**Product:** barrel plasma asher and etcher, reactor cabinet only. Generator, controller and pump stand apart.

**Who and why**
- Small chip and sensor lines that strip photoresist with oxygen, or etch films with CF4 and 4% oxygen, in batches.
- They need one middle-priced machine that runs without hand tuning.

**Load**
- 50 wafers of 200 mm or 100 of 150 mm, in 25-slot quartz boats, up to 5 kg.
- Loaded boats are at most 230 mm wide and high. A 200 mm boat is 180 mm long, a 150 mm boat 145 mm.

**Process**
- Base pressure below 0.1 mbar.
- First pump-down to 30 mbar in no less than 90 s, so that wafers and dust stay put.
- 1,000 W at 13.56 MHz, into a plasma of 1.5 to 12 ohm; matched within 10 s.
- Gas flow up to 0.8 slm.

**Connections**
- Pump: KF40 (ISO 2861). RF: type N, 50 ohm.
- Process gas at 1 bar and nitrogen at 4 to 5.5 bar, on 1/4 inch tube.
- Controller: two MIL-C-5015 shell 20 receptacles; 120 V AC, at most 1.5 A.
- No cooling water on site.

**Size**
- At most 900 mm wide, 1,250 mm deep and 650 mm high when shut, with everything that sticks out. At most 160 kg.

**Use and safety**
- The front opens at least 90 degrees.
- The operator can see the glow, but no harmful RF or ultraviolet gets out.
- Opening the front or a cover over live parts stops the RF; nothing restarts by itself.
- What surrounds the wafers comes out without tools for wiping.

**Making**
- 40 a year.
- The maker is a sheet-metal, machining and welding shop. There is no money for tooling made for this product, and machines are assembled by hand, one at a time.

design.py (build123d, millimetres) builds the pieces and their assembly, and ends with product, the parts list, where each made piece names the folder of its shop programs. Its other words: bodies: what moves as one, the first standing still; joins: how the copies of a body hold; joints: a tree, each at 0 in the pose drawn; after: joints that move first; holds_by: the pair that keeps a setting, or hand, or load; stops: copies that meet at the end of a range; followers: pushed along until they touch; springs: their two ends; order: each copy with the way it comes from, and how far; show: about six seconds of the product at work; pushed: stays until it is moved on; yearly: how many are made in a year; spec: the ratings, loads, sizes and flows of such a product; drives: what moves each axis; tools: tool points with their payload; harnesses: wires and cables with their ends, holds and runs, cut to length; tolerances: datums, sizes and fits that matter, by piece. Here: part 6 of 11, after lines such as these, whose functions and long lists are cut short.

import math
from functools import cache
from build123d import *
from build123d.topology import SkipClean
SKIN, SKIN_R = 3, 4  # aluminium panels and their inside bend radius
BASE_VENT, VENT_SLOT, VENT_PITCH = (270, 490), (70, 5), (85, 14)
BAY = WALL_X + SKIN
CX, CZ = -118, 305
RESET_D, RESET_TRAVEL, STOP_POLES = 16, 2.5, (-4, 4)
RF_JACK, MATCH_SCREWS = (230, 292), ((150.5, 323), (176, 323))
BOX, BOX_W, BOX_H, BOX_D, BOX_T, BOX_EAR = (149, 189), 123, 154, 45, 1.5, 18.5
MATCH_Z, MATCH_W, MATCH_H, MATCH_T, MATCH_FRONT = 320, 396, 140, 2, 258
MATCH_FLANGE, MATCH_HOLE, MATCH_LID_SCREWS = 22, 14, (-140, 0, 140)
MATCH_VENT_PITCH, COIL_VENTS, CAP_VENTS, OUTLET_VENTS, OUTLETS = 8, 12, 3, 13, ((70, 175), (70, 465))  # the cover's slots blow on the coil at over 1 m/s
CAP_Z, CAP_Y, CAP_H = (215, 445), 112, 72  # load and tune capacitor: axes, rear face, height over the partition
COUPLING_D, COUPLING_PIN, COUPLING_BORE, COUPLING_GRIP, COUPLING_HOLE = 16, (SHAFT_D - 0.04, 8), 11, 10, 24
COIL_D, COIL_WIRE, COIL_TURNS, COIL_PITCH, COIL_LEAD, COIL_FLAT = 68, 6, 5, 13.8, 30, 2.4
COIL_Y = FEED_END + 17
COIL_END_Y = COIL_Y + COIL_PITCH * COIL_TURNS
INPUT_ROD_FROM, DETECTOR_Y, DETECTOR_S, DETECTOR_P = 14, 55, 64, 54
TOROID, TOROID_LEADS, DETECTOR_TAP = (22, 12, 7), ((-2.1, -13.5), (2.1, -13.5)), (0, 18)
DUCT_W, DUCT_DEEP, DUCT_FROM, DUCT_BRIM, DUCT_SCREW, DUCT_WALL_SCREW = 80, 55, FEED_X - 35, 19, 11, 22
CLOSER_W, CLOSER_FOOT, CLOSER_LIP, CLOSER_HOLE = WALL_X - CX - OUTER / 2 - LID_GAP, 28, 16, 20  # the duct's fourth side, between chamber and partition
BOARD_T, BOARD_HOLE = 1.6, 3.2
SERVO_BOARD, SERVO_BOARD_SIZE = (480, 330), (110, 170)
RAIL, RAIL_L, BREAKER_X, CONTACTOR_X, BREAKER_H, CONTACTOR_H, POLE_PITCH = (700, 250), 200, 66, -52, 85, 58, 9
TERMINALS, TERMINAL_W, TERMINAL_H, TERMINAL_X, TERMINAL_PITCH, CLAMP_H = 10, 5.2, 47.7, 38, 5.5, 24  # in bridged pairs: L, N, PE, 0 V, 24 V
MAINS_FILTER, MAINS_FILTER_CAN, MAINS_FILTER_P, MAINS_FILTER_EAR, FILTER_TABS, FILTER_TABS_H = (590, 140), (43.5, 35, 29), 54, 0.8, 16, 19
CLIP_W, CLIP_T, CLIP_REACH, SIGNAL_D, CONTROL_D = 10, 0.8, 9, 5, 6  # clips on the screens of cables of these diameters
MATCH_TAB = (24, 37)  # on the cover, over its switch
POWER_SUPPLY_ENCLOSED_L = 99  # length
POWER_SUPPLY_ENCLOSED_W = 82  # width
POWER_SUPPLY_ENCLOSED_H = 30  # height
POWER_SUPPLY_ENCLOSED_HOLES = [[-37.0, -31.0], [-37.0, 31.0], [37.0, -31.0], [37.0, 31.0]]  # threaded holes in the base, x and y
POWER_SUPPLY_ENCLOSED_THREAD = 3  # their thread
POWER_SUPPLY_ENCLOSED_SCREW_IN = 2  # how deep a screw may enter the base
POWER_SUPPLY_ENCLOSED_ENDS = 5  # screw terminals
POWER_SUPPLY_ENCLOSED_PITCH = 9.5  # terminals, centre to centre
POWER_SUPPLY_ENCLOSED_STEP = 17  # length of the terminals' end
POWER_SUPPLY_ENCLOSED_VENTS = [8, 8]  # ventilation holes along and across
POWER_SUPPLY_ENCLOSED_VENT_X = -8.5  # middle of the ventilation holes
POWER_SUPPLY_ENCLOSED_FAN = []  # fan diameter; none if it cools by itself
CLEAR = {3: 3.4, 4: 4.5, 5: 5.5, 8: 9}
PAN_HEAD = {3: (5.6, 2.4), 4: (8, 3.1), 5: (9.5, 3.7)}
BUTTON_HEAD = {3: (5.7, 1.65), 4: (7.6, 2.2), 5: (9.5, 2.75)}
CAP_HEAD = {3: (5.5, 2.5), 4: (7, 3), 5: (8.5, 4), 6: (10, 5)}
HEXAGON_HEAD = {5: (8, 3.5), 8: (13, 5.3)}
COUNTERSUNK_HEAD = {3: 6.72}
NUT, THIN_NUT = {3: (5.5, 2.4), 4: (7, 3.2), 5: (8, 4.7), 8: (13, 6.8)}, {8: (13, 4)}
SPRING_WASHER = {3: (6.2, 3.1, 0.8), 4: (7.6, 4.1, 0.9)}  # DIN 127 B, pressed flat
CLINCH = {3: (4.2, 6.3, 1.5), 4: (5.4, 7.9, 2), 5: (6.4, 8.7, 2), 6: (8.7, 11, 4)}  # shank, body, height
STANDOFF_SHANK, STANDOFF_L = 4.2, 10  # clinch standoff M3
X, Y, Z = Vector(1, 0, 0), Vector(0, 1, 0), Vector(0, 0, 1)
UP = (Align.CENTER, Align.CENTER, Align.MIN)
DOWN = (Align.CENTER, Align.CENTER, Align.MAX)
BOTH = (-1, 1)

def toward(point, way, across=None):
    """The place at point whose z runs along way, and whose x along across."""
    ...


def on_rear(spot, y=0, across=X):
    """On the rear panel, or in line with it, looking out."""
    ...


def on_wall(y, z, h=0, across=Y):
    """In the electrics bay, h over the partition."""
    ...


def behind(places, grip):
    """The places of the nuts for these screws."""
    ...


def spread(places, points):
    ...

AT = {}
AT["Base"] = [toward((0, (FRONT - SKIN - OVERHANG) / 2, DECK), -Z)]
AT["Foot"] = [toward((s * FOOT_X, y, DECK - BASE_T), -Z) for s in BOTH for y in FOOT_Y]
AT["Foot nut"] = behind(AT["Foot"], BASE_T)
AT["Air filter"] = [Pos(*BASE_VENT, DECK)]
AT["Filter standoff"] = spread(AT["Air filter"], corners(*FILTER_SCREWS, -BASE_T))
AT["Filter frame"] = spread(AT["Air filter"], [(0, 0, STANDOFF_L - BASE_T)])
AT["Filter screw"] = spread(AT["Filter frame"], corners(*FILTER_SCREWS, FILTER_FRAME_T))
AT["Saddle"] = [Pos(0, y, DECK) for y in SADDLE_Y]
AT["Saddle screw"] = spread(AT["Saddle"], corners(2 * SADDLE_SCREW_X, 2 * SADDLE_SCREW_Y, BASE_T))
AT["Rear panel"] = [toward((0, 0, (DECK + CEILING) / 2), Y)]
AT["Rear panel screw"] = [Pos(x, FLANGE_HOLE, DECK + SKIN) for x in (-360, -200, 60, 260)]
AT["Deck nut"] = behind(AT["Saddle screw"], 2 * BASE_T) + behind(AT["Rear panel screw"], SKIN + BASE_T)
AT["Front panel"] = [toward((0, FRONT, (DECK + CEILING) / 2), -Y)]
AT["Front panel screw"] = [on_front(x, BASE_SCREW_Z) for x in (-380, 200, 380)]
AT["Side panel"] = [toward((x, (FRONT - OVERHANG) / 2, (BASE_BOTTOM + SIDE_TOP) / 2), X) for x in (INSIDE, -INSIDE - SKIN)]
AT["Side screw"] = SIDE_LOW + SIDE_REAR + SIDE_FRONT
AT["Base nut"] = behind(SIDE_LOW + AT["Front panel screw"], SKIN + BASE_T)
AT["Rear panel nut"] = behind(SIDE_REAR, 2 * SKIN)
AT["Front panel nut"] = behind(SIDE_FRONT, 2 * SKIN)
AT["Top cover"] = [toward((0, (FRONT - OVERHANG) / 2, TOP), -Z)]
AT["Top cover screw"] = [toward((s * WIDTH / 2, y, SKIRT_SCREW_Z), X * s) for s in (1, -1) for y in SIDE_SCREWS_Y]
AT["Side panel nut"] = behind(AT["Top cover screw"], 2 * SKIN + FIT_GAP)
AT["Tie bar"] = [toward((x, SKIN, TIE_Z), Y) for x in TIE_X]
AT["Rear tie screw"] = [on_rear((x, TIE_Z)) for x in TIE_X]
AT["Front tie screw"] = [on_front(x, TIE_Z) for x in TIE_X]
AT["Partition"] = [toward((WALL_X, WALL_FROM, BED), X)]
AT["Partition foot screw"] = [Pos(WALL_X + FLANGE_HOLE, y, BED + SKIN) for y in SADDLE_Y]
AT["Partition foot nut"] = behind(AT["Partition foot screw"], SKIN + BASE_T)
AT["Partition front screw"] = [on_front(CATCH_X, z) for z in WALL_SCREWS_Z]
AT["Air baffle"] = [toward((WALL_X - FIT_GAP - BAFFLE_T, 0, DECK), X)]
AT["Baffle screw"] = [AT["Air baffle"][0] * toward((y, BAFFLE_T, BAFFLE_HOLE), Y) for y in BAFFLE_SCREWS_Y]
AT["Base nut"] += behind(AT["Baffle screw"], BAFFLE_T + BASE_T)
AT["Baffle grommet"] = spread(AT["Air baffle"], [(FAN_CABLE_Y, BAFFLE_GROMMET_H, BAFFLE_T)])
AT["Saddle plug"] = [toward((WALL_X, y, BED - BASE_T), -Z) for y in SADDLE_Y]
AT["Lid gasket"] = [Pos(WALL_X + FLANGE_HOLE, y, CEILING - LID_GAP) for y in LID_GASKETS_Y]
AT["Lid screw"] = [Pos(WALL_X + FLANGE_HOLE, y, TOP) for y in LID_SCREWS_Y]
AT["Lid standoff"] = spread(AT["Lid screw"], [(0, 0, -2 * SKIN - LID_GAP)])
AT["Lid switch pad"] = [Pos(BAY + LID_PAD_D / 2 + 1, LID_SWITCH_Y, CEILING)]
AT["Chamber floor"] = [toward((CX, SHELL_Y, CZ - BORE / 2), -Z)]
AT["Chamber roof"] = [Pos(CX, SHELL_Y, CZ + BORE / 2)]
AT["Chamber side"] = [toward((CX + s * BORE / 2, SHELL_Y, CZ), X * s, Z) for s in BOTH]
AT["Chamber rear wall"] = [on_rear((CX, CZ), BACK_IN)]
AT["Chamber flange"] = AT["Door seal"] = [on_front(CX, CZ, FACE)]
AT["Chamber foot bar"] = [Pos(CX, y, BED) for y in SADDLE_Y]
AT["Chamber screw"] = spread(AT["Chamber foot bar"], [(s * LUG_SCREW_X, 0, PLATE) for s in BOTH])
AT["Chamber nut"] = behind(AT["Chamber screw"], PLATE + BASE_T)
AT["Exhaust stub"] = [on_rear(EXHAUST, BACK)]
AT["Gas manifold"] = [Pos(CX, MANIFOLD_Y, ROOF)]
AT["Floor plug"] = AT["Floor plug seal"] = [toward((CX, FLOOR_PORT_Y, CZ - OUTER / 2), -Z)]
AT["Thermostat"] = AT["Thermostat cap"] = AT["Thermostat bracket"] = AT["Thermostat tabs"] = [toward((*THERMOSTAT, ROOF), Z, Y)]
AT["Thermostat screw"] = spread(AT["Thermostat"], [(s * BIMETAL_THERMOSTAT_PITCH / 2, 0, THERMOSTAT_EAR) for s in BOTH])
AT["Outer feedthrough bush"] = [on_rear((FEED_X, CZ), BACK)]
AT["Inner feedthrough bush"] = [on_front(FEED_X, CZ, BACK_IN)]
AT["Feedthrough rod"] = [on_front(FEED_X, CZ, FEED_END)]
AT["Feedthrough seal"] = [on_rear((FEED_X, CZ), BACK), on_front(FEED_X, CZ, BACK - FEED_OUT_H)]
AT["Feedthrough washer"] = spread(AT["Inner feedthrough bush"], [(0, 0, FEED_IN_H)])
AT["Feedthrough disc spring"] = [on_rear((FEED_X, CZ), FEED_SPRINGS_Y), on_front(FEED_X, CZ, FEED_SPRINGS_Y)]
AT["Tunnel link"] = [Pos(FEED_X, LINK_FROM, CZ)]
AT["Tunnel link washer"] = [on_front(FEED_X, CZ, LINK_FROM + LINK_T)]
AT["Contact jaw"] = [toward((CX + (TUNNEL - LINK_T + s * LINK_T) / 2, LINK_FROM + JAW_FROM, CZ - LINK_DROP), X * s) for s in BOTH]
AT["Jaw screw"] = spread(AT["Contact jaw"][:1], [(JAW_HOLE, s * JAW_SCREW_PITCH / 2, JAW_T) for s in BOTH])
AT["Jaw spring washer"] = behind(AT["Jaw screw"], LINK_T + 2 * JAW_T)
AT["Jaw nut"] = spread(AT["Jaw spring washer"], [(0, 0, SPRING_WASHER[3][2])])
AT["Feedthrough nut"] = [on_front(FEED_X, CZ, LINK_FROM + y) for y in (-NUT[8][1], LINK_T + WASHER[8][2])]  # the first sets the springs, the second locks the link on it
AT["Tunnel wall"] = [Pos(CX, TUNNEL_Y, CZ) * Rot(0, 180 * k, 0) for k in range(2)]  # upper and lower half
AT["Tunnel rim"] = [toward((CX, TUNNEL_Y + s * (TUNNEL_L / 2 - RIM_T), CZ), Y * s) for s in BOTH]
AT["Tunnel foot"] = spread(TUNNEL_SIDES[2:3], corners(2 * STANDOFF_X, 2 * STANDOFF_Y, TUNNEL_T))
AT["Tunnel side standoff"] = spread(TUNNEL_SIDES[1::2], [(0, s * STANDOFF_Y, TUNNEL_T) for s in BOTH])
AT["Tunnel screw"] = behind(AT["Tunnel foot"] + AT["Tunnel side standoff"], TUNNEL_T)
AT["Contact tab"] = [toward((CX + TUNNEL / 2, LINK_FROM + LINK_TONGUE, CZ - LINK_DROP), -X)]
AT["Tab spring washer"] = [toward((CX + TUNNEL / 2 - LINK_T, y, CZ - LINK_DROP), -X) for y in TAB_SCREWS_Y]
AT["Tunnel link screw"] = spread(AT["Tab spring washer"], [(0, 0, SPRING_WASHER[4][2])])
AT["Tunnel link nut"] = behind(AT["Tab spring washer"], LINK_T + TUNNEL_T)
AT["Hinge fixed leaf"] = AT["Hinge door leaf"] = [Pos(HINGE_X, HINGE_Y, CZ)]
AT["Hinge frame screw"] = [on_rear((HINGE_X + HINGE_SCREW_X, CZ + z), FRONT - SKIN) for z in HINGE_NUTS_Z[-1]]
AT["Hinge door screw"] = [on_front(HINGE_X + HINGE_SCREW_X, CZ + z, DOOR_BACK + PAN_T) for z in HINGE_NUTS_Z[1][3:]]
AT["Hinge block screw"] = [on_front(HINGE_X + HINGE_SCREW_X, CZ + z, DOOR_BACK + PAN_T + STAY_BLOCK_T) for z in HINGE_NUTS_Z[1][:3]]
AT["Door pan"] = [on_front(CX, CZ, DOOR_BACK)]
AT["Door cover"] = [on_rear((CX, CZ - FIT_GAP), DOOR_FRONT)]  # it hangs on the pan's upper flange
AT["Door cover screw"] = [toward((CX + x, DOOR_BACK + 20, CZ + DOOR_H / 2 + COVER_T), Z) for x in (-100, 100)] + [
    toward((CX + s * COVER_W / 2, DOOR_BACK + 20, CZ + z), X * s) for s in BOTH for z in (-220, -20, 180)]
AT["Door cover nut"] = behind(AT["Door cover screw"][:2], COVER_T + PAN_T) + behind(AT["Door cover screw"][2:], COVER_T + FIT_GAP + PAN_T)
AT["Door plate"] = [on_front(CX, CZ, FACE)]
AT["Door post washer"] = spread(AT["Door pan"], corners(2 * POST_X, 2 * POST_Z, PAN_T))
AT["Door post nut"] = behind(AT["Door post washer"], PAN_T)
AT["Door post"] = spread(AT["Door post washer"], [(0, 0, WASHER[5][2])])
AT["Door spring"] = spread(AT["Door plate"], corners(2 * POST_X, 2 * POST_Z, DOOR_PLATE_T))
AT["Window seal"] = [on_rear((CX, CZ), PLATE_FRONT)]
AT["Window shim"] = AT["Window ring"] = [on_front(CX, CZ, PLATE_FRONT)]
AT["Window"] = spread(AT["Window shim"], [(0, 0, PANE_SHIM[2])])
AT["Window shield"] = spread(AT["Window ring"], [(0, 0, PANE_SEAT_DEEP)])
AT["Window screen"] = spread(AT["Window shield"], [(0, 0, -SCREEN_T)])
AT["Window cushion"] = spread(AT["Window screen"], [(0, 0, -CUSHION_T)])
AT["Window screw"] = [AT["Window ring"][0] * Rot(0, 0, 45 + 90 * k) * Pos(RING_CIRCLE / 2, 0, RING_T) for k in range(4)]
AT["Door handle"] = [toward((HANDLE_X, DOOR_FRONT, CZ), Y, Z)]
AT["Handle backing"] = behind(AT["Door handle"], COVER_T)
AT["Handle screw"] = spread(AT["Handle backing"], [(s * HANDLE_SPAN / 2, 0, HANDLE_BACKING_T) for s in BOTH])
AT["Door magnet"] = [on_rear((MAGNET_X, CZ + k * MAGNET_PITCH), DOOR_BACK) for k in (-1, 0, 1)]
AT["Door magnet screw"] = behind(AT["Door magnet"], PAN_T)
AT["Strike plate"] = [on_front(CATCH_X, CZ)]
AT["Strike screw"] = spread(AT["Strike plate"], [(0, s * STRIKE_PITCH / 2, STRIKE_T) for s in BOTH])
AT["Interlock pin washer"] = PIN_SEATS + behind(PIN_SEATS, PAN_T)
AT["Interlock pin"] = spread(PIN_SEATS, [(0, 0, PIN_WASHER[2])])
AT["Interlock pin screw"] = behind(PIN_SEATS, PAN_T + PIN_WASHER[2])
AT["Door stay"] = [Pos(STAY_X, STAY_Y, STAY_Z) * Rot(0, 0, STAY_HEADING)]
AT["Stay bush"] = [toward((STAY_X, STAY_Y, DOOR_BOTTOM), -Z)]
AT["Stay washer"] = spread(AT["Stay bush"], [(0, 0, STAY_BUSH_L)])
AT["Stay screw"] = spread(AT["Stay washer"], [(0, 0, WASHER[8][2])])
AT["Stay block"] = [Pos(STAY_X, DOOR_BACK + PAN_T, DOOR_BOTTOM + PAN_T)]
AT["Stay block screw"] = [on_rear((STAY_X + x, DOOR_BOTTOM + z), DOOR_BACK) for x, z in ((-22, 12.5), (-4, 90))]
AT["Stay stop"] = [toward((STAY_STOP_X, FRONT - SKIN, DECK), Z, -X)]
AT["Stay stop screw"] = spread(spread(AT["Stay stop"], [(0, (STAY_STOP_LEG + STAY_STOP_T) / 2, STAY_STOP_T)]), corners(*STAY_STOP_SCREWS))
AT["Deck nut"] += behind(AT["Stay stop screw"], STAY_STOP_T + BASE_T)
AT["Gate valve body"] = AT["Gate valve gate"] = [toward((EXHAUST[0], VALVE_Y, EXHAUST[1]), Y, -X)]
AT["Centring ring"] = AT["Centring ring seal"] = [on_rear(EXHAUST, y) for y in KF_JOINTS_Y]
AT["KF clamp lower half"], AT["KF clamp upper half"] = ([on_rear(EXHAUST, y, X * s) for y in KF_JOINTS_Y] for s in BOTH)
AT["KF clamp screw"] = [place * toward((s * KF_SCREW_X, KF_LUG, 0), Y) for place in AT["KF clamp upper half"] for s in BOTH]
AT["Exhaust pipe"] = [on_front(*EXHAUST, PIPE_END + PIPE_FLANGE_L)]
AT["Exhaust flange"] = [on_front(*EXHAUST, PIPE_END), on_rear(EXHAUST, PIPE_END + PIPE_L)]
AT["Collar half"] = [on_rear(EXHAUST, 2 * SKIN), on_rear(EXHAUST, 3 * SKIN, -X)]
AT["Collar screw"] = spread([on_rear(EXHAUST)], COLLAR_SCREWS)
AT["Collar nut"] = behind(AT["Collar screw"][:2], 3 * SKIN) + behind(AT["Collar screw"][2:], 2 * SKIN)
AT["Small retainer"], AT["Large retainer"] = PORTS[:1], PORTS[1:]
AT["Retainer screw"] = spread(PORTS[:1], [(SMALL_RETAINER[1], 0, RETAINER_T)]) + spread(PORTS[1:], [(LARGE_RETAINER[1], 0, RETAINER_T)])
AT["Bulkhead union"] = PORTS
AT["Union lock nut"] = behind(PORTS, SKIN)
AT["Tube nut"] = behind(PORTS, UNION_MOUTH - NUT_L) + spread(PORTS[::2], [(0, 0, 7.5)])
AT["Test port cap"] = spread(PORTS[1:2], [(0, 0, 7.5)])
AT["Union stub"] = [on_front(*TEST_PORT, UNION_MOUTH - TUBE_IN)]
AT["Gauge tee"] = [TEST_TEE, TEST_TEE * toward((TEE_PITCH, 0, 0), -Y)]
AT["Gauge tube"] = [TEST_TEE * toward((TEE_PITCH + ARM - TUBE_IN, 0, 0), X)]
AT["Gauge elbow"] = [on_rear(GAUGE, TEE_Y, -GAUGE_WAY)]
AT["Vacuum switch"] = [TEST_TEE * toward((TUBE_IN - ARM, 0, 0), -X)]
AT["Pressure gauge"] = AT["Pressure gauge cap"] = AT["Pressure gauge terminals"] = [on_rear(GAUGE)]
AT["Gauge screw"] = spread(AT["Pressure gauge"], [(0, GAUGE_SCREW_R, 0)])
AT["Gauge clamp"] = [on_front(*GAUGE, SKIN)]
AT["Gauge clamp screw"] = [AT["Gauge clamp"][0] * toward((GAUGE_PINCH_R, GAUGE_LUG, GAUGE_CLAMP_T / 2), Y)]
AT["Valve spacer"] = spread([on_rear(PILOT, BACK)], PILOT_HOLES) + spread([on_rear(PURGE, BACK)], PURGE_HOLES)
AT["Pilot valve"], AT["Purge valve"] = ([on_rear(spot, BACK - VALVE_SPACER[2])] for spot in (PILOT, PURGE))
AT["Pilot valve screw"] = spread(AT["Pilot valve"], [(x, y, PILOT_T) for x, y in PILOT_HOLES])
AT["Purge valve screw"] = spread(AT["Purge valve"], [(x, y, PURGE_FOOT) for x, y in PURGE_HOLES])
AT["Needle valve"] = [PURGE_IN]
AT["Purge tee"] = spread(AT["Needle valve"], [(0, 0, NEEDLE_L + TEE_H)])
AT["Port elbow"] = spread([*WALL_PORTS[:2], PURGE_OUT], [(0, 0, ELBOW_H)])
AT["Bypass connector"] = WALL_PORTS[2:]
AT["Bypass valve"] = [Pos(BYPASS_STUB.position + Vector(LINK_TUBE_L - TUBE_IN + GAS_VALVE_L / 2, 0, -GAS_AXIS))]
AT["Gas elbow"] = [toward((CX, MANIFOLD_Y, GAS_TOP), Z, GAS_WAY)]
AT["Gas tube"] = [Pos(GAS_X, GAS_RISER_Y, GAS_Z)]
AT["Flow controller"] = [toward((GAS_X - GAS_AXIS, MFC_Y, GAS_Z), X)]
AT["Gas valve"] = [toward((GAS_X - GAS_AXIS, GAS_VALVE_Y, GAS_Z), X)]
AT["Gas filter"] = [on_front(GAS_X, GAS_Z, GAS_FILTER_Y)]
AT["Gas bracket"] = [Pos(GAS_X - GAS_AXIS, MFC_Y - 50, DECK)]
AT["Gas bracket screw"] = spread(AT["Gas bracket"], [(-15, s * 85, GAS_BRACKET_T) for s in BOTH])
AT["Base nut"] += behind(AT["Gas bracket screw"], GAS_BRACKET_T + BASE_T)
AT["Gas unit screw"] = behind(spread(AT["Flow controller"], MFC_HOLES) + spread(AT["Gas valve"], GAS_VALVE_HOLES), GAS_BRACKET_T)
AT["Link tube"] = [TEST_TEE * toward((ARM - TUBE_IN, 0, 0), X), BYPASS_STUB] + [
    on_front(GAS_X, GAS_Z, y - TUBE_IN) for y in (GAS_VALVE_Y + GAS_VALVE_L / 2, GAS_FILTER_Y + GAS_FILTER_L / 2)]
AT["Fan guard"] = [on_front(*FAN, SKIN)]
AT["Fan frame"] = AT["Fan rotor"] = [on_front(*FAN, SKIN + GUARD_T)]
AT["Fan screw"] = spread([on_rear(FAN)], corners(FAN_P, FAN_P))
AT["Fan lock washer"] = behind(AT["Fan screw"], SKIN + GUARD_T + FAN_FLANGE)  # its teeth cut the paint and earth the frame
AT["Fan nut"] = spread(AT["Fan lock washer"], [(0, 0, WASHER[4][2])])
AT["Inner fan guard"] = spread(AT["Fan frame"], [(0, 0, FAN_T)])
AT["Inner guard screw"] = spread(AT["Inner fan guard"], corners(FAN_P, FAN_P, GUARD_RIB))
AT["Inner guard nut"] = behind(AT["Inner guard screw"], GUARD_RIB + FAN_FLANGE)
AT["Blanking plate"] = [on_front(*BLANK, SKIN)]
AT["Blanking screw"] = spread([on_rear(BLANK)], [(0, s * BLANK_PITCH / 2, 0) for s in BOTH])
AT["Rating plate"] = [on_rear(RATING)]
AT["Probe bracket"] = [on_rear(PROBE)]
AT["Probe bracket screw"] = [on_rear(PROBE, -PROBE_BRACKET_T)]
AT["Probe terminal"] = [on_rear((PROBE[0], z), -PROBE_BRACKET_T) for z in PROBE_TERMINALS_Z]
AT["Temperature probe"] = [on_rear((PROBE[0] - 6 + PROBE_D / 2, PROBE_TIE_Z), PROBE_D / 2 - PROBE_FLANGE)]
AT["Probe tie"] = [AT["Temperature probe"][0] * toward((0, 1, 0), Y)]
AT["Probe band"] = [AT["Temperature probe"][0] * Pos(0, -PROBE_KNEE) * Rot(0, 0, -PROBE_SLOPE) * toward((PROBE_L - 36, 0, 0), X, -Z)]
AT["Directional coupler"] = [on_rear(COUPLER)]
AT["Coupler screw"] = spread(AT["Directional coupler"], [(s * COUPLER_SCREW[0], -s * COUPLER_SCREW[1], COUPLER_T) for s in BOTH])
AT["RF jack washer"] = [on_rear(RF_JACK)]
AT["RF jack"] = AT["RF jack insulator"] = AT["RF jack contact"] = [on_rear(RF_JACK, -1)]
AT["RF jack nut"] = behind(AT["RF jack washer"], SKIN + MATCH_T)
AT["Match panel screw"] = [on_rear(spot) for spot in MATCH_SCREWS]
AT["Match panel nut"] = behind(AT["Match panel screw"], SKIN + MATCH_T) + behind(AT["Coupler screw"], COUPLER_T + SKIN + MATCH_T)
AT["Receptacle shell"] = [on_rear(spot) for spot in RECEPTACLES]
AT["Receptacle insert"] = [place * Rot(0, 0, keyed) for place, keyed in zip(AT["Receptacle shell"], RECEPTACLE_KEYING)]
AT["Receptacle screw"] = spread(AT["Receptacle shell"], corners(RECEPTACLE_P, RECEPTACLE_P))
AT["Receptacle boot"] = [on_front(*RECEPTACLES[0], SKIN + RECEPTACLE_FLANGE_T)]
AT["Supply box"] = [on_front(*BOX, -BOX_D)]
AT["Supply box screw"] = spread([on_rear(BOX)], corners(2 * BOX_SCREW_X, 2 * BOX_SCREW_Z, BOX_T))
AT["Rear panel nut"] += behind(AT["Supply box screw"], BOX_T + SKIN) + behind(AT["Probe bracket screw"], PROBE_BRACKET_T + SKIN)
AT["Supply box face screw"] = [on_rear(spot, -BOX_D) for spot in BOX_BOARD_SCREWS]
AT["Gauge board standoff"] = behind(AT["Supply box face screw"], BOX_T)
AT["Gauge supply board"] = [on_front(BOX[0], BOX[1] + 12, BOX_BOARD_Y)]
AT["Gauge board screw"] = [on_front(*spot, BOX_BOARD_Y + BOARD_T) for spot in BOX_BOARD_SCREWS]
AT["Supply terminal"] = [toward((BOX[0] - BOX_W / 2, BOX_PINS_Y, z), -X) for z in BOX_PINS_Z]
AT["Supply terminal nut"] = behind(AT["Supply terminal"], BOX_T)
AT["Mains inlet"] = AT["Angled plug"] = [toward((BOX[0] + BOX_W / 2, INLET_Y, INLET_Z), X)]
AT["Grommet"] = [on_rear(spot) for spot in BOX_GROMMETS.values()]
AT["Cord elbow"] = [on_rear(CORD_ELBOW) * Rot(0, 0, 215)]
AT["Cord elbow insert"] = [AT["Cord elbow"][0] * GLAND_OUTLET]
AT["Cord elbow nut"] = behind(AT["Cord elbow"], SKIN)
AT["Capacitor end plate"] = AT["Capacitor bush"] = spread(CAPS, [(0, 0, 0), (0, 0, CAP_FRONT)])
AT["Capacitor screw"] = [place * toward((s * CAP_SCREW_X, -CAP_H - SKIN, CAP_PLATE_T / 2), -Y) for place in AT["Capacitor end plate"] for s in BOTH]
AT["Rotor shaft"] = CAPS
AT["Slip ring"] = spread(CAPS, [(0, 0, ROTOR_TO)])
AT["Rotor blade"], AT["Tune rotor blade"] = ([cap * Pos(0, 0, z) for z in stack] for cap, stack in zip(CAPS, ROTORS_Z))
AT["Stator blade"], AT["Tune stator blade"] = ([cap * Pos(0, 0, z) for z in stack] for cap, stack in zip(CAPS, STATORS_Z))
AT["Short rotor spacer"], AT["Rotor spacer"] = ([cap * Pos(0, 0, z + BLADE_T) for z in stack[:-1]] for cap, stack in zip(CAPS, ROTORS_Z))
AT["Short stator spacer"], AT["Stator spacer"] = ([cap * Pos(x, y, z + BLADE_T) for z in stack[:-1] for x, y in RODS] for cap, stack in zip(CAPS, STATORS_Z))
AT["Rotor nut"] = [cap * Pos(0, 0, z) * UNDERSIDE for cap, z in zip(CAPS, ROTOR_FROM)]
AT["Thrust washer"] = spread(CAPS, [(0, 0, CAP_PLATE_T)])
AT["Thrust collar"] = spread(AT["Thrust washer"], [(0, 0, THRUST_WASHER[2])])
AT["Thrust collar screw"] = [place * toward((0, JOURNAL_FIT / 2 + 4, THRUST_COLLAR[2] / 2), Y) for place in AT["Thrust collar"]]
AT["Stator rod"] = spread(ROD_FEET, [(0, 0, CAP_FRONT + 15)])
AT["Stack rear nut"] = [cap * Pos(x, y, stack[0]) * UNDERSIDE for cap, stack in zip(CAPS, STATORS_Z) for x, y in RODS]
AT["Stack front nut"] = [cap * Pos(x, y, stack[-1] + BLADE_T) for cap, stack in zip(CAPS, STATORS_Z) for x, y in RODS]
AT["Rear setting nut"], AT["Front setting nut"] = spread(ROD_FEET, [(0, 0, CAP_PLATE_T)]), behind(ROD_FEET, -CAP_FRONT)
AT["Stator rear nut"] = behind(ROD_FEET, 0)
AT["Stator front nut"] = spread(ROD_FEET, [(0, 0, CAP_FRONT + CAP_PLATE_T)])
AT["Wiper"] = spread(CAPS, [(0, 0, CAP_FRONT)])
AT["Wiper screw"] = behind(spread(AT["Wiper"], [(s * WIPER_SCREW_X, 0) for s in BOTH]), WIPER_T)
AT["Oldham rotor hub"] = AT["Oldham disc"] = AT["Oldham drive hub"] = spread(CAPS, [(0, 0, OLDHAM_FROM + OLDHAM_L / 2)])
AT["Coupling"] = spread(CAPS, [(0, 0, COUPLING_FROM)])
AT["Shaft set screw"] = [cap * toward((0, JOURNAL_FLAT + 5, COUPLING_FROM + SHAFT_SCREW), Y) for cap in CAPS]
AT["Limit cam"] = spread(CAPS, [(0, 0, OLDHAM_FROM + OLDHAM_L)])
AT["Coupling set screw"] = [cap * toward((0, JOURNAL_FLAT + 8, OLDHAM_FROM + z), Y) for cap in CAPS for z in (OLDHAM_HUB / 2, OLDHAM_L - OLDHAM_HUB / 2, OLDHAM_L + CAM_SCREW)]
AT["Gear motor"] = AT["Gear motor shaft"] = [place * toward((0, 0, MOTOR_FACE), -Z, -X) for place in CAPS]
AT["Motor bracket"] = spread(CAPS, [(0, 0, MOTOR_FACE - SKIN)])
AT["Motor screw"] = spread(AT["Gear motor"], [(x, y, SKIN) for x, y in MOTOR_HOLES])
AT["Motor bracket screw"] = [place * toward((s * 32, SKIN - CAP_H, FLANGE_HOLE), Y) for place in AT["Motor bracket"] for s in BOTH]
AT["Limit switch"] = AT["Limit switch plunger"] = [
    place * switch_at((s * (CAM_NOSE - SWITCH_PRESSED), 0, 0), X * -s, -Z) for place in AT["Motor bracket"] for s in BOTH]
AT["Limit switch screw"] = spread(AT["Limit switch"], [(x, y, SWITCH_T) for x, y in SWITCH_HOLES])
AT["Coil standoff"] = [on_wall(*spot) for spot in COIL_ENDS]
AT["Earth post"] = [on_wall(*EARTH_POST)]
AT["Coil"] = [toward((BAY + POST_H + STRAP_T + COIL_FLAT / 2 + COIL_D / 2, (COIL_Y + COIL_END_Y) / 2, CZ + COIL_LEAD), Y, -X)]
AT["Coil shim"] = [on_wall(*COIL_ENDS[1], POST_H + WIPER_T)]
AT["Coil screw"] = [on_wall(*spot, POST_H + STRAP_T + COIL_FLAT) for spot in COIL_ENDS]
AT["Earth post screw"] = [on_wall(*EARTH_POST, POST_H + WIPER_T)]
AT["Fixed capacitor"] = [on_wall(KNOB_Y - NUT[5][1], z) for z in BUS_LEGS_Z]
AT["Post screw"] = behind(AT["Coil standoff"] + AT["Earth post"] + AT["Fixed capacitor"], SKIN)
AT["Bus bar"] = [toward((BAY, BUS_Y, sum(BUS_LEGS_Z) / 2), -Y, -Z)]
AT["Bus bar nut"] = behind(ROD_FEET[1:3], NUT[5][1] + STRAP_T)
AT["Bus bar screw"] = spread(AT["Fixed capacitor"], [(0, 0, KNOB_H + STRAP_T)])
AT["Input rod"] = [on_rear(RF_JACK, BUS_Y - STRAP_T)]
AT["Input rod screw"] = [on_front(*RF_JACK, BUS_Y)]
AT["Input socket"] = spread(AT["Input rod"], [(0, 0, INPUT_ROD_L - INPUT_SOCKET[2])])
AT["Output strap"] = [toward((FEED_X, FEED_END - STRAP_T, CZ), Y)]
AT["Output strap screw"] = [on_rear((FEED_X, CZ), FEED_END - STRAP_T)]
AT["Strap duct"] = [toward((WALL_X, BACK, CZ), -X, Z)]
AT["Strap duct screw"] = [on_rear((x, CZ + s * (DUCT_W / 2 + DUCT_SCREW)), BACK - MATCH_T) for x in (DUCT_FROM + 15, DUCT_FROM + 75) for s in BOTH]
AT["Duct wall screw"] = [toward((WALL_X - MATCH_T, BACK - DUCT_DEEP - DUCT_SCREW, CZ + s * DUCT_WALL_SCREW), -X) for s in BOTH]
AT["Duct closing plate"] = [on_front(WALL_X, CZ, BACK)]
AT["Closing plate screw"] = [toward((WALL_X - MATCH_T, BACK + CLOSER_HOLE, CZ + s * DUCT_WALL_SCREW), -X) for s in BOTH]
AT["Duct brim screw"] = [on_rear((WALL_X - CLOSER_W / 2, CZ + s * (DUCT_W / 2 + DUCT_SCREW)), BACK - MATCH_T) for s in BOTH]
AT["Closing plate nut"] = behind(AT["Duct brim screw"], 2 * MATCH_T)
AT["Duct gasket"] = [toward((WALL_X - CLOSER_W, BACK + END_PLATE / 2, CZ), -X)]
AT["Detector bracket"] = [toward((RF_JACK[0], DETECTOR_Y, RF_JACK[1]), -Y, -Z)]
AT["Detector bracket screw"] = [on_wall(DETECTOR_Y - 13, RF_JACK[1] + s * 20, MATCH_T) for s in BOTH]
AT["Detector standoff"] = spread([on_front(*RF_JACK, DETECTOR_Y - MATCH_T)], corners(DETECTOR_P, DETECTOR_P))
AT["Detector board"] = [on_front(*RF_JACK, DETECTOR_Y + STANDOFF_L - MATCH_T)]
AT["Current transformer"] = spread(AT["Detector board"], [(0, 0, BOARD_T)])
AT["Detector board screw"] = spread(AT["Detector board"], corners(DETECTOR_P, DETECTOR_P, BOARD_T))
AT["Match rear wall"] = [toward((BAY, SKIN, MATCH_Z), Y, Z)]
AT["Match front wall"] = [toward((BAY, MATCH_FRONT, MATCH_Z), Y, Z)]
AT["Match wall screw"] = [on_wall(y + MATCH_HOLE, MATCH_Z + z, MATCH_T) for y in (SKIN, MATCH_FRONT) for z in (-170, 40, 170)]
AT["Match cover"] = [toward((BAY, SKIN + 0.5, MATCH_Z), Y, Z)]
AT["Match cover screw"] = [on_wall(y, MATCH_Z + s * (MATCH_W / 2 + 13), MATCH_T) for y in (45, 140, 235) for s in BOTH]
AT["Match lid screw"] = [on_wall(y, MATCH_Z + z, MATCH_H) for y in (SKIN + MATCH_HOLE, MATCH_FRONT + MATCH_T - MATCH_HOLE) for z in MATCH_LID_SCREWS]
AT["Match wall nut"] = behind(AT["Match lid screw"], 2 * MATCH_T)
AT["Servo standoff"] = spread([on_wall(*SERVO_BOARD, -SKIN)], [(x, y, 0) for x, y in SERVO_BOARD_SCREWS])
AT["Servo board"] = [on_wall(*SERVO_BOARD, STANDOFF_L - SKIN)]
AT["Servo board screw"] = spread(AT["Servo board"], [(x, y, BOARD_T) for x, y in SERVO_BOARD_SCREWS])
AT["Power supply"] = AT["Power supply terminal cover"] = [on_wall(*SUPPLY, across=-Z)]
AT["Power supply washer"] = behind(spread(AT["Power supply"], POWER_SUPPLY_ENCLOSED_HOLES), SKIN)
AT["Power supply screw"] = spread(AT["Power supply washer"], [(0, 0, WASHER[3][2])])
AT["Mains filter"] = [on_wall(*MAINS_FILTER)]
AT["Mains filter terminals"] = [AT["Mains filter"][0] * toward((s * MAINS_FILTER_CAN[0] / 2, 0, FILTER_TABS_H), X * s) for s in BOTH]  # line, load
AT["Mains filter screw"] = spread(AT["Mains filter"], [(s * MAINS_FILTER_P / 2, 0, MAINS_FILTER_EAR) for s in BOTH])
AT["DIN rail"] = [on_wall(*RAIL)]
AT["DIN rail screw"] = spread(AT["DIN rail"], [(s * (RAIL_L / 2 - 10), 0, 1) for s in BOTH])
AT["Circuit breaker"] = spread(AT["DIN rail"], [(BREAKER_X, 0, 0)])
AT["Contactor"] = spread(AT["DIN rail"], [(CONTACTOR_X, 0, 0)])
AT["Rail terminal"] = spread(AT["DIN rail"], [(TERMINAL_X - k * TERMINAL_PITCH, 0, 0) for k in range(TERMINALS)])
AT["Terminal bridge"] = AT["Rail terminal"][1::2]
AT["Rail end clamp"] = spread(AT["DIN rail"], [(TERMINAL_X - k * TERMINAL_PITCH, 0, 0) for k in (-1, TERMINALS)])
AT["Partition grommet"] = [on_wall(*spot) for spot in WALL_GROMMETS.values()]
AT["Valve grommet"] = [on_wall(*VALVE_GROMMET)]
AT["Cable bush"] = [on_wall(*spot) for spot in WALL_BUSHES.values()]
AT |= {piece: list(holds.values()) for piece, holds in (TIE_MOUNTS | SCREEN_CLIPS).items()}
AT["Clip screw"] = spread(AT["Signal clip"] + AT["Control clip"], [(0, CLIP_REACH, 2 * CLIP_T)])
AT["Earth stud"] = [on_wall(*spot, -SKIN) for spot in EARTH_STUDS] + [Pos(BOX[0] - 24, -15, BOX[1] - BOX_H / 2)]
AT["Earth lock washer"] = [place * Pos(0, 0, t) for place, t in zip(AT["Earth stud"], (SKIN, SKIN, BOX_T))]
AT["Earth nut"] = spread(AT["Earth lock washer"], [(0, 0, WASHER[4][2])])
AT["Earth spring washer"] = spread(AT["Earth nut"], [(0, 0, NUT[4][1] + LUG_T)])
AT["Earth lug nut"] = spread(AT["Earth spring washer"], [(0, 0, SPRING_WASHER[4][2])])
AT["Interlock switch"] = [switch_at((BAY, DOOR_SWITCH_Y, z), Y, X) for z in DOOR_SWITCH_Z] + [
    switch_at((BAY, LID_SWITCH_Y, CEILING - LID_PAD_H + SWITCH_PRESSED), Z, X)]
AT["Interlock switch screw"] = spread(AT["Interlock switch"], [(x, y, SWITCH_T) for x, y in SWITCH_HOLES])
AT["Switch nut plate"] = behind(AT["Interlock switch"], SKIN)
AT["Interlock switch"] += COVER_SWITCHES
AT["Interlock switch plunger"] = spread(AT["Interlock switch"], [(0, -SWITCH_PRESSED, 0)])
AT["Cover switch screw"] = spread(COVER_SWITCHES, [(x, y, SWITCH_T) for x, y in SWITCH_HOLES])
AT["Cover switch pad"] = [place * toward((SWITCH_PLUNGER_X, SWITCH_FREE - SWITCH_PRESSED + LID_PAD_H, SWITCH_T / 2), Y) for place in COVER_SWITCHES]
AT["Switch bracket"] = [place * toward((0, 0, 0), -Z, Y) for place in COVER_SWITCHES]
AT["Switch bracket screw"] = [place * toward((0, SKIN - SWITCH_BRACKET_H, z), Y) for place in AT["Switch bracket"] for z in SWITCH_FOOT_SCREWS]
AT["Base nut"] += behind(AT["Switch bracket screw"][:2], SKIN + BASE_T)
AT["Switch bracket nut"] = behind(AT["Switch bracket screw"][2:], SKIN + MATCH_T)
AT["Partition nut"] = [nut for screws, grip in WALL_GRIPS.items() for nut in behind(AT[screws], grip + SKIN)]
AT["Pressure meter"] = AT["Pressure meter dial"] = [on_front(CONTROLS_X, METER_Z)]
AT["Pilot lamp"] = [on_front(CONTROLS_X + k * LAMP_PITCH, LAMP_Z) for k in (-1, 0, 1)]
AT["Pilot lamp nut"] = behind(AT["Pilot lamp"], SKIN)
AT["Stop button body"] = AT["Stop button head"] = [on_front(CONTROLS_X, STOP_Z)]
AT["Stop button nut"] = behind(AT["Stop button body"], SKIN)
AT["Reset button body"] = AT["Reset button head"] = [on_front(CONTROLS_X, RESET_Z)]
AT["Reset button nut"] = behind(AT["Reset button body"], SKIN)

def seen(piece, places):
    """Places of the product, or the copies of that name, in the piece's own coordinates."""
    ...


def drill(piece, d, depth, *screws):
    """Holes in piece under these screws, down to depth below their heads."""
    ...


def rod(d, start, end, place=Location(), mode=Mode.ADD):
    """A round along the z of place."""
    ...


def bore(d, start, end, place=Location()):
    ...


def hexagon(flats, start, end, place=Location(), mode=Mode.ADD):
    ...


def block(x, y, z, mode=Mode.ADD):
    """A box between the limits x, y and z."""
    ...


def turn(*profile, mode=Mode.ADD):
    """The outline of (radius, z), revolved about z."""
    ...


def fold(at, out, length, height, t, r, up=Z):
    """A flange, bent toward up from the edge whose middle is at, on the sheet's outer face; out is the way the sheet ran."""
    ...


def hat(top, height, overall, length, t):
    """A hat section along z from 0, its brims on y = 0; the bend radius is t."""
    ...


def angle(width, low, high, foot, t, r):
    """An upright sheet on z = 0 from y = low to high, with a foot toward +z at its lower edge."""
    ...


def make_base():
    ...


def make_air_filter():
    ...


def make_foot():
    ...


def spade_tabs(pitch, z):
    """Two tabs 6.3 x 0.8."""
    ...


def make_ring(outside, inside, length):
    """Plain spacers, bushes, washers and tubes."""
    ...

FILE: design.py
@cache
def make_duct_closing_plate():
    t, high = MATCH_T, DUCT_W + 2 * DUCT_BRIM
    with BuildPart() as plate:  # its lip presses a gasket on the edge of the chamber's rear wall, which is free to grow
        block((2 * t, CLOSER_W - 2 * t), (-high / 2, high / 2), (0, t))
        fold((2 * t, 0, 0), -X, high, CLOSER_FOOT, t, t)
        fold((CLOSER_W - 2 * t, 0, 0), X, high, CLOSER_LIP, t, t)
        drill("Duct closing plate", CLEAR[4] + 1, t, "Closing plate screw")
        drill("Duct closing plate", CLINCH[4][0], t, "Closing plate nut")
    return plate.part

@cache
def make_detector_bracket():
    me = "Detector bracket"
    with BuildPart() as bracket:
        angle(DETECTOR_S + 6, BAY - RF_JACK[0], DETECTOR_S / 2 + 3, 21, MATCH_T, MATCH_T)
        bore(18.5, 0, MATCH_T)
        drill(me, STANDOFF_SHANK, MATCH_T, behind(AT["Detector standoff"], 0))
        drill(me, CLEAR[4], MATCH_T, "Detector bracket screw")
    return bracket.part


@cache
def make_detector_board():
    with BuildPart() as board:  # phase and magnitude detectors round the input rod
        Box(DETECTOR_S, DETECTOR_S, BOARD_T, align=UP)
        bore(10, 0, BOARD_T)
        drill("Detector board", BOARD_HOLE, BOARD_T, "Detector board screw")
    return board.part


@cache
def make_current_transformer():
    outside, inside, high = TOROID
    with BuildPart() as toroid:  # the input rod is its primary
        rod(outside, 0, high)
        bore(inside, 0, high)
        fillet(toroid.edges().filter_by(GeomType.CIRCLE), 1.5)
        for x, y in TOROID_LEADS:
            rod(0.6, 0, high / 2 + 0.5, Pos(x, y))
            rod(0.5, 0, 4, toward((x, y, high / 2), Y))
    return toroid.part


def match_wall(me, inward):
    """An end wall with its foot, and a lip for the cover that points inward."""
    t, top = MATCH_T, MATCH_H - 3 * MATCH_T
    angle(MATCH_W - 1, 0, top, MATCH_FLANGE, t, t)
    fold((0, top, 0 if inward.Z > 0 else t), Y, MATCH_W - 1 - 2 * t, MATCH_FLANGE, t, t, inward)
    drill(me, CLEAR[4] + 0.5, t, "Match wall screw")
    drill(me, CLINCH[4][0], t, "Match wall nut")


@cache
def make_match_rear_wall():
    me = "Match rear wall"
    with BuildPart() as wall:
        match_wall(me, Z)
        drill(me, 8, 2 * MATCH_T, spread(AT["Match wall screw"], [(0, 0, MATCH_H - MATCH_T)]))  # lets the driver reach the foot
        drill(me, 16.2, MATCH_T, "RF jack nut")
        drill(me, 10, BOX_T + SKIN + MATCH_T, "Supply box screw")  # clears the rear panel's nut
        drill(me, CLINCH[3][0], MATCH_T, "Match panel nut")
    return wall.part


@cache
def make_match_front_wall():
    me = "Match front wall"
    with BuildPart() as wall:
        match_wall(me, -Z)
        drill(me, COUPLING_HOLE, MATCH_T, [on_rear((BAY + CAP_H, z), MATCH_FRONT) for z in CAP_Z])
        drill(me, 5, 2 * MATCH_T, [on_wall(screw.position.Y, screw.position.Z, MATCH_H) for screw in AT["Shaft set screw"]])  # for the couplings' key
        drill(me, CLINCH[4][0], MATCH_T, "Switch bracket nut")
    return wall.part


@cache
def make_match_cover():
    with BuildPart() as cover:
        hat(MATCH_W + 2 * MATCH_T, MATCH_H, MATCH_W + 42, MATCH_FRONT + 1, MATCH_T)
        with BuildSketch(Plane.XZ.offset(-MATCH_H)):
            with Locations((0, MATCH_FRONT)):
                RectangleRounded(MATCH_TAB[0], 2 * MATCH_TAB[1], 4)
        extrude(amount=MATCH_T)
        for z, count in ((CZ + COIL_LEAD, COIL_VENTS), *[(z, CAP_VENTS) for z in CAP_Z]):  # cooling air, over coil and capacitors
            with BuildSketch(*seen("Match cover", [on_wall((COIL_Y + COIL_END_Y) / 2, z, MATCH_H)])):
                with GridLocations(0, MATCH_VENT_PITCH, 1, count):
                    SlotOverall(*VENT_SLOT)
        extrude(amount=-MATCH_T, mode=Mode.SUBTRACT)
        drill("Match cover", CLEAR[4] + 0.5, MATCH_T, "Match cover screw", "Match lid screw")
    return cover.part


# Electrics

@cache
def make_servo_board():
    with BuildPart() as board:  # two servo amplifiers, valve drivers and the RF permit; its trimmers are nulled on the bench, with the network on a dummy load
        Box(*SERVO_BOARD_SIZE, BOARD_T, align=UP)
        drill("Servo board", BOARD_HOLE, BOARD_T, "Servo board screw")
    return board.part


@cache
def make_power_supply_enclosed_supply():
    edge = POWER_SUPPLY_ENCLOSED_L / 2 - POWER_SUPPLY_ENCLOSED_STEP  # the cover ends here, the terminals begin
    side = -POWER_SUPPLY_ENCLOSED_W / 2 + 3 + POWER_SUPPLY_ENCLOSED_ENDS * POWER_SUPPLY_ENCLOSED_PITCH / 2  # middle of the terminals
    low = Align.CENTER, Align.CENTER, Align.MIN
    with BuildPart() as supply:
        with Locations((-POWER_SUPPLY_ENCLOSED_STEP / 2, 0, 0)):
            Box(POWER_SUPPLY_ENCLOSED_L - POWER_SUPPLY_ENCLOSED_STEP, POWER_SUPPLY_ENCLOSED_W, POWER_SUPPLY_ENCLOSED_H, align=low)
        Box(POWER_SUPPLY_ENCLOSED_L, POWER_SUPPLY_ENCLOSED_W, 1.5, align=low)
        with Locations((edge + POWER_SUPPLY_ENCLOSED_STEP / 2 - 1, side, 0)):
            Box(POWER_SUPPLY_ENCLOSED_STEP - 2, POWER_SUPPLY_ENCLOSED_ENDS * POWER_SUPPLY_ENCLOSED_PITCH + 1.5, POWER_SUPPLY_ENCLOSED_H - 13, align=low)
        with Locations(*[(edge + POWER_SUPPLY_ENCLOSED_STEP / 2 - 1, side + (k - POWER_SUPPLY_ENCLOSED_ENDS / 2) * POWER_SUPPLY_ENCLOSED_PITCH, 0) for k in range(POWER_SUPPLY_ENCLOSED_ENDS + 1)]):
            Box(POWER_SUPPLY_ENCLOSED_STEP - 2, 1.5, POWER_SUPPLY_ENCLOSED_H - 5, align=low)
        with Locations(*[(edge + POWER_SUPPLY_ENCLOSED_STEP / 2, side + (k + 0.5 - POWER_SUPPLY_ENCLOSED_ENDS / 2) * POWER_SUPPLY_ENCLOSED_PITCH, POWER_SUPPLY_ENCLOSED_H - 13) for k in range(POWER_SUPPLY_ENCLOSED_ENDS)]):
            Cylinder(POWER_SUPPLY_ENCLOSED_PITCH * 0.35, 2.5, align=low)  # terminal screws
        with Locations(*[(edge + POWER_SUPPLY_ENCLOSED_STEP / 2, side + (k + 0.5 - POWER_SUPPLY_ENCLOSED_ENDS / 2) * POWER_SUPPLY_ENCLOSED_PITCH, POWER_SUPPLY_ENCLOSED_H - 10.5) for k in range(POWER_SUPPLY_ENCLOSED_ENDS)]):
            Box(POWER_SUPPLY_ENCLOSED_PITCH * 0.6, 1, 1.6, mode=Mode.SUBTRACT)
        with Locations(Location((edge, POWER_SUPPLY_ENCLOSED_W / 2 - 5, POWER_SUPPLY_ENCLOSED_H / 2), (0, 90, 0))):
            Cylinder(2.5, 4, align=low)  # trims the output voltage
        with Locations((POWER_SUPPLY_ENCLOSED_VENT_X, 0, POWER_SUPPLY_ENCLOSED_H)):
            with GridLocations(8, 8, *POWER_SUPPLY_ENCLOSED_VENTS):
                Cylinder(2.5, 2, mode=Mode.SUBTRACT)
        for fan in POWER_SUPPLY_ENCLOSED_FAN:
            with BuildSketch(Plane.XY.offset(POWER_SUPPLY_ENCLOSED_H)):
                with Locations((-POWER_SUPPLY_ENCLOSED_L / 2 + fan / 2 + 8, 0)):
                    for r in (1, 0.78, 0.56):
                        Circle(r * fan / 2)
                        Circle(r * fan / 2 - 4, mode=Mode.SUBTRACT)
                    Rectangle(fan, 3, mode=Mode.SUBTRACT)
                    Rectangle(3, fan, mode=Mode.SUBTRACT)
            extrude(amount=-1, mode=Mode.SUBTRACT)
        with Locations(*[(x, y, 0) for x, y in POWER_SUPPLY_ENCLOSED_HOLES]):
            Cylinder(POWER_SUPPLY_ENCLOSED_THREAD / 2, POWER_SUPPLY_ENCLOSED_SCREW_IN, align=low, mode=Mode.SUBTRACT)
    return supply.part


def make_power_supply_enclosed_terminal_cover():
    edge = POWER_SUPPLY_ENCLOSED_L / 2 - POWER_SUPPLY_ENCLOSED_STEP
    with BuildPart() as cover:
        with Locations((edge + 0.3, -POWER_SUPPLY_ENCLOSED_W / 2 + 3 + POWER_SUPPLY_ENCLOSED_ENDS * POWER_SUPPLY_ENCLOSED_PITCH / 2, POWER_SUPPLY_ENCLOSED_H - 0.5)):
            Box(POWER_SUPPLY_ENCLOSED_STEP - 0.3, POWER_SUPPLY_ENCLOSED_ENDS * POWER_SUPPLY_ENCLOSED_PITCH + 1.5, 1.2, align=(Align.MIN, Align.CENTER, Align.MAX))
        with Locations((POWER_SUPPLY_ENCLOSED_L / 2, -POWER_SUPPLY_ENCLOSED_W / 2 + 3 + POWER_SUPPLY_ENCLOSED_ENDS * POWER_SUPPLY_ENCLOSED_PITCH / 2, POWER_SUPPLY_ENCLOSED_H - 0.5)):
            Box(1.2, POWER_SUPPLY_ENCLOSED_ENDS * POWER_SUPPLY_ENCLOSED_PITCH + 1.5, 7, align=(Align.MAX, Align.CENTER, Align.MAX))
    return cover.part


@cache
def make_mains_filter():
    with BuildPart() as can:
        Box(*MAINS_FILTER_CAN, align=UP)
        fillet(can.edges().group_by(Axis.Z)[1] + can.edges().group_by(Axis.Z)[2], 3)
        with BuildSketch():
            SlotCenterToCenter(MAINS_FILTER_P, 11)
        extrude(amount=MAINS_FILTER_EAR)
        drill("Mains filter", CLEAR[4], MAINS_FILTER_EAR, "Mains filter screw")
    return can.part


@cache
def make_mains_filter_terminals():
    with BuildPart() as insulator:
        with BuildSketch():
            SlotCenterToCenter(FILTER_TABS, 9)
        extrude(amount=1)
        spade_tabs(FILTER_TABS, 1)
    return insulator.part

@cache
def make_screen_clip(d):
    axis = toward((0, 0, CLIP_T + d / 2), X)
    with BuildPart() as clip:  # closes on the bared screen, and earths it to the partition
        block((-CLIP_W / 2, CLIP_W / 2), (0, CLIP_REACH + 5), (0, 2 * CLIP_T))
        fillet(clip.edges().filter_by(Axis.Z).group_by(Axis.Y)[-1], 4)
        rod(d + 2 * CLIP_T - 0.1, -CLIP_W / 2, CLIP_W / 2, axis)
        bore(d, -CLIP_W / 2, CLIP_W / 2, axis)
        bore(CLEAR[4], 0, 2 * CLIP_T, Pos(0, CLIP_REACH))
    return clip.part


def rail_section(filled):
    """Top-hat rail TS35 x 7.5, IEC 60715."""
    with BuildSketch(Plane.YZ) as section:
        Polygon((-13.5, 0), (13.5, 0), (13.5, 6.5), (17.5, 6.5), (17.5, 7.5), (-17.5, 7.5), (-17.5, 6.5), (-13.5, 6.5), align=None)
        if not filled:
            with Locations((0, 1)):
                Rectangle(25, 7, align=(Align.CENTER, Align.MIN), mode=Mode.SUBTRACT)
    return section.sketch


@cache
def make_din_rail():
    with BuildPart() as rail:
        extrude(rail_section(False), RAIL_L / 2, both=True)
        drill("DIN rail", CLEAR[4], 1, "DIN rail screw")
    return rail.part


def rail_device(width, height, shoulder, nose, depth, poles, pitch=POLE_PITCH):
    """A unit on the rail, with a screw clamp above and below for each pole."""
    block((-width / 2, width / 2), (-height / 2, height / 2), (4.5, shoulder + 7.5))
    block((-width / 2, width / 2), (-nose / 2, nose / 2), (shoulder, depth + 7.5))
    extrude(rail_section(True), width, both=True, mode=Mode.SUBTRACT)
    for x in ((k - (poles - 1) / 2) * pitch for k in range(poles)):
        for s in BOTH:
            bore(3, -8, 0, toward((x, s * height / 2, CLAMP_H), Y * s))
            bore(4, shoulder + 3, shoulder + 7.5, Pos(x, s * (height / 2 - 5)))


@cache
def make_rail_terminal():
    with BuildPart() as terminal:
        rail_device(TERMINAL_W, TERMINAL_H, 28, 26, 42, 1)
        bore(2, 35, 50)  # takes the bridge
    return terminal.part


@cache
def make_terminal_bridge():
    with BuildPart() as bridge:
        block((-2.4, TERMINAL_PITCH + 2.4), (-1.5, 1.5), (49.5, 53))
        for x in (0, TERMINAL_PITCH):
            rod(2, 36, 50, Pos(x, 0))
    return bridge.part


@cache
def make_rail_end_clamp():
    with BuildPart() as clamp:
        rail_device(TERMINAL_W, 50, 16, 30, 28, 0)
    return clamp.part


@cache
def make_circuit_breaker():
    with BuildPart() as breaker:
        rail_device(35.6, BREAKER_H, 44, 45, 68, 2, 2 * POLE_PITCH)
        block((-15, 15), (2, 8), (75, 83))  # toggle
    return breaker.part


@cache
def make_contactor():
    with BuildPart() as contactor:
        rail_device(45, CONTACTOR_H, 50, 36, 73, 5)
    return contactor.part


def solder_tags(z, pitch, rows=(0,)):
    with Locations(*[(s * pitch / 2, y, z) for s in BOTH for y in rows]):
        Box(0.5, 2.8, 7, align=DOWN)


@cache
def make_pressure_meter():
    with BuildPart() as meter:
        Box(72, 72, 6, align=UP)
        fillet(meter.edges().filter_by(Axis.Z), 2)
        Box(67.8, 67.8, 45, align=DOWN)
        block((-34.5, 34.5), (-6, 6), (-SKIN - 4, -SKIN))  # spring clips
        solder_tags(-45, 20)
        block((-33, 33), (-20, 33), (3, 4), Mode.SUBTRACT)
        block((-31, 31), (-18, 31), (4, 6), Mode.SUBTRACT)
    return meter.part


@cache
def make_pressure_meter_dial():
    with BuildPart() as dial:
        block((-33, 33), (-20, 33), (3, 4))
        with Locations((0, -16, 4)):
            with PolarLocations(36, 11, 45, 90, endpoint=True):
                Box(5, 0.6, 0.6, mode=Mode.SUBTRACT)
            with PolarLocations(17, 1, 135):
                Box(32, 0.8, 1)
    return dial.part


@cache
def make_pilot_lamp():
    with BuildPart() as lamp:
        turn((0, -28), (5, -28), (5, -22), (6, -22), (6, 0), (7.5, 0), (7.5, 1.5), (5, 2.5), (3.5, 4.5), (0, 5))
        solder_tags(-28, 5)
    return lamp.part


@cache
def make_stop_button_body():
    with BuildPart() as body:
        rod(29.5, 0, 11)
        rod(22, -14, 0)  # M22 x 1.5
        rod(20, -47, -14)  # contacts
        solder_tags(-47, 10, STOP_POLES)
        bore(16.1, -1, 11)
    return body.part


@cache
def make_stop_button_head():
    with BuildPart() as head:
        turn((0, 4), (8, 4), (8, 20), (14, 20), (20, 27), (20, 39), (0, 39))
        fillet(head.edges().filter_by(GeomType.CIRCLE).sort_by(Axis.Z)[-1], 6)
    return head.part


@cache
def make_reset_button_body():
    with BuildPart() as body:
        rod(RESET_D + 2, 0, 2)
        chamfer(body.edges().group_by(Axis.Z)[-1], 0.8)
        rod(RESET_D, -15, 0)  # M16 x 1
        rod(RESET_D - 2, -26, -15)  # contact
        solder_tags(-26, 8)
        bore(12.2, -0.5 - RESET_TRAVEL, 2)
    return body.part


@cache
def make_reset_button_head():
    with BuildPart() as head:
        rod(12, -0.5, 2.3)
        fillet(head.edges().group_by(Axis.Z)[-1], 0.25)
    return head.part


# Standard fasteners

def shank(d, length):
    turn((0, -length), (0.39 * d, -length), (d / 2, 0.12 * d - length), (d / 2, 0), (0, 0))


@cache
def make_pan_screw(d, length):
    head, high = PAN_HEAD[d]
    with BuildPart() as screw:
        rod(head, 0, high)
        fillet(screw.edges().filter_by(GeomType.CIRCLE).sort_by(Axis.Z)[-1], 0.55 * high)
        shank(d, length)
        with Locations(Pos(0, 0, high), Pos(0, 0, high) * Rot(0, 0, 90)):
            Box(d, d / 4, high, mode=Mode.SUBTRACT)
    return screw.part


@cache
def make_vented_screw(d, length):
    with BuildPart() as screw:  # its bore lets the air out of a blind hole in the vacuum
        add(make_pan_screw(d, length))
        bore(d / 4, -length, d)
    return screw.part


@cache
def make_button_screw(d, length):
    head, high = BUTTON_HEAD[d]
    with BuildPart() as screw:
        rod(head, 0, high)
        fillet(screw.edges().filter_by(GeomType.CIRCLE).sort_by(Axis.Z)[-1], 0.85 * high)
        shank(d, length)
        hexagon((d + 1) / 2, 0.3 * high, high, mode=Mode.SUBTRACT)
    return screw.part


@cache
def make_countersunk_screw(d, length):
    head = COUNTERSUNK_HEAD[d]
    with BuildPart() as screw:
        Cone(d / 2, head / 2, (head - d) / 2, align=DOWN)
        shank(d, length)
        hexagon((d + 1) / 2, -0.44 * d, 0, mode=Mode.SUBTRACT)
    return screw.part


@cache
def make_cap_screw(d, length):
    head, key = CAP_HEAD[d]
    with BuildPart() as screw:
        rod(head, 0, d)
        shank(d, length)
        hexagon(key, 0.45 * d, d, mode=Mode.SUBTRACT)
    return screw.part


@cache
def make_hexagon_screw(d, length):
    flats, high = HEXAGON_HEAD[d]
    with BuildPart() as screw:
        hexagon(flats, 0, high)
        shank(d, length)
    return screw.part


@cache
def make_set_screw(d, length):
    with BuildPart() as screw:
        shank(d, length)
        hexagon(d / 2, -2.3, 0, mode=Mode.SUBTRACT)
    return screw.part


@cache
def make_stud(d, start, end):
    with BuildPart() as stud:
        rod(d, start, end)
    return stud.part


@cache
def make_hexagon_nut(d, flats, high):
    with BuildPart() as nut:
        hexagon(flats, 0, high)
        bore(d, 0, high)
    return nut.part


def make_nut(d):
    return make_hexagon_nut(d, *NUT[d])


@cache
def make_spring_washer(d):
    with BuildPart() as washer:
        add(make_ring(*SPRING_WASHER[d]))
        block((0, d + 1), (-0.15, 0.15), (0, d), Mode.SUBTRACT)
    return washer.part


@cache
def make_clinch_nut(d):
    neck, body, high = CLINCH[d]
    with BuildPart() as nut:
        turn((d / 2, -0.9), (neck / 2, -0.9), (neck / 2, 0), (body / 2, 0), (body / 2, high), (d / 2, high))
    return nut.part


if __name__ == "__main__":
    assembly = Compound(children=[
        *[place * make_base() for place in AT["Base"]],  # Base
        *[place * make_foot() for place in AT["Foot"]],  # Foot
        *[place * make_clinch_nut(6) for place in AT["Foot nut"]],  # Foot nut
        *[place * make_air_filter() for place in AT["Air filter"]],  # Air filter
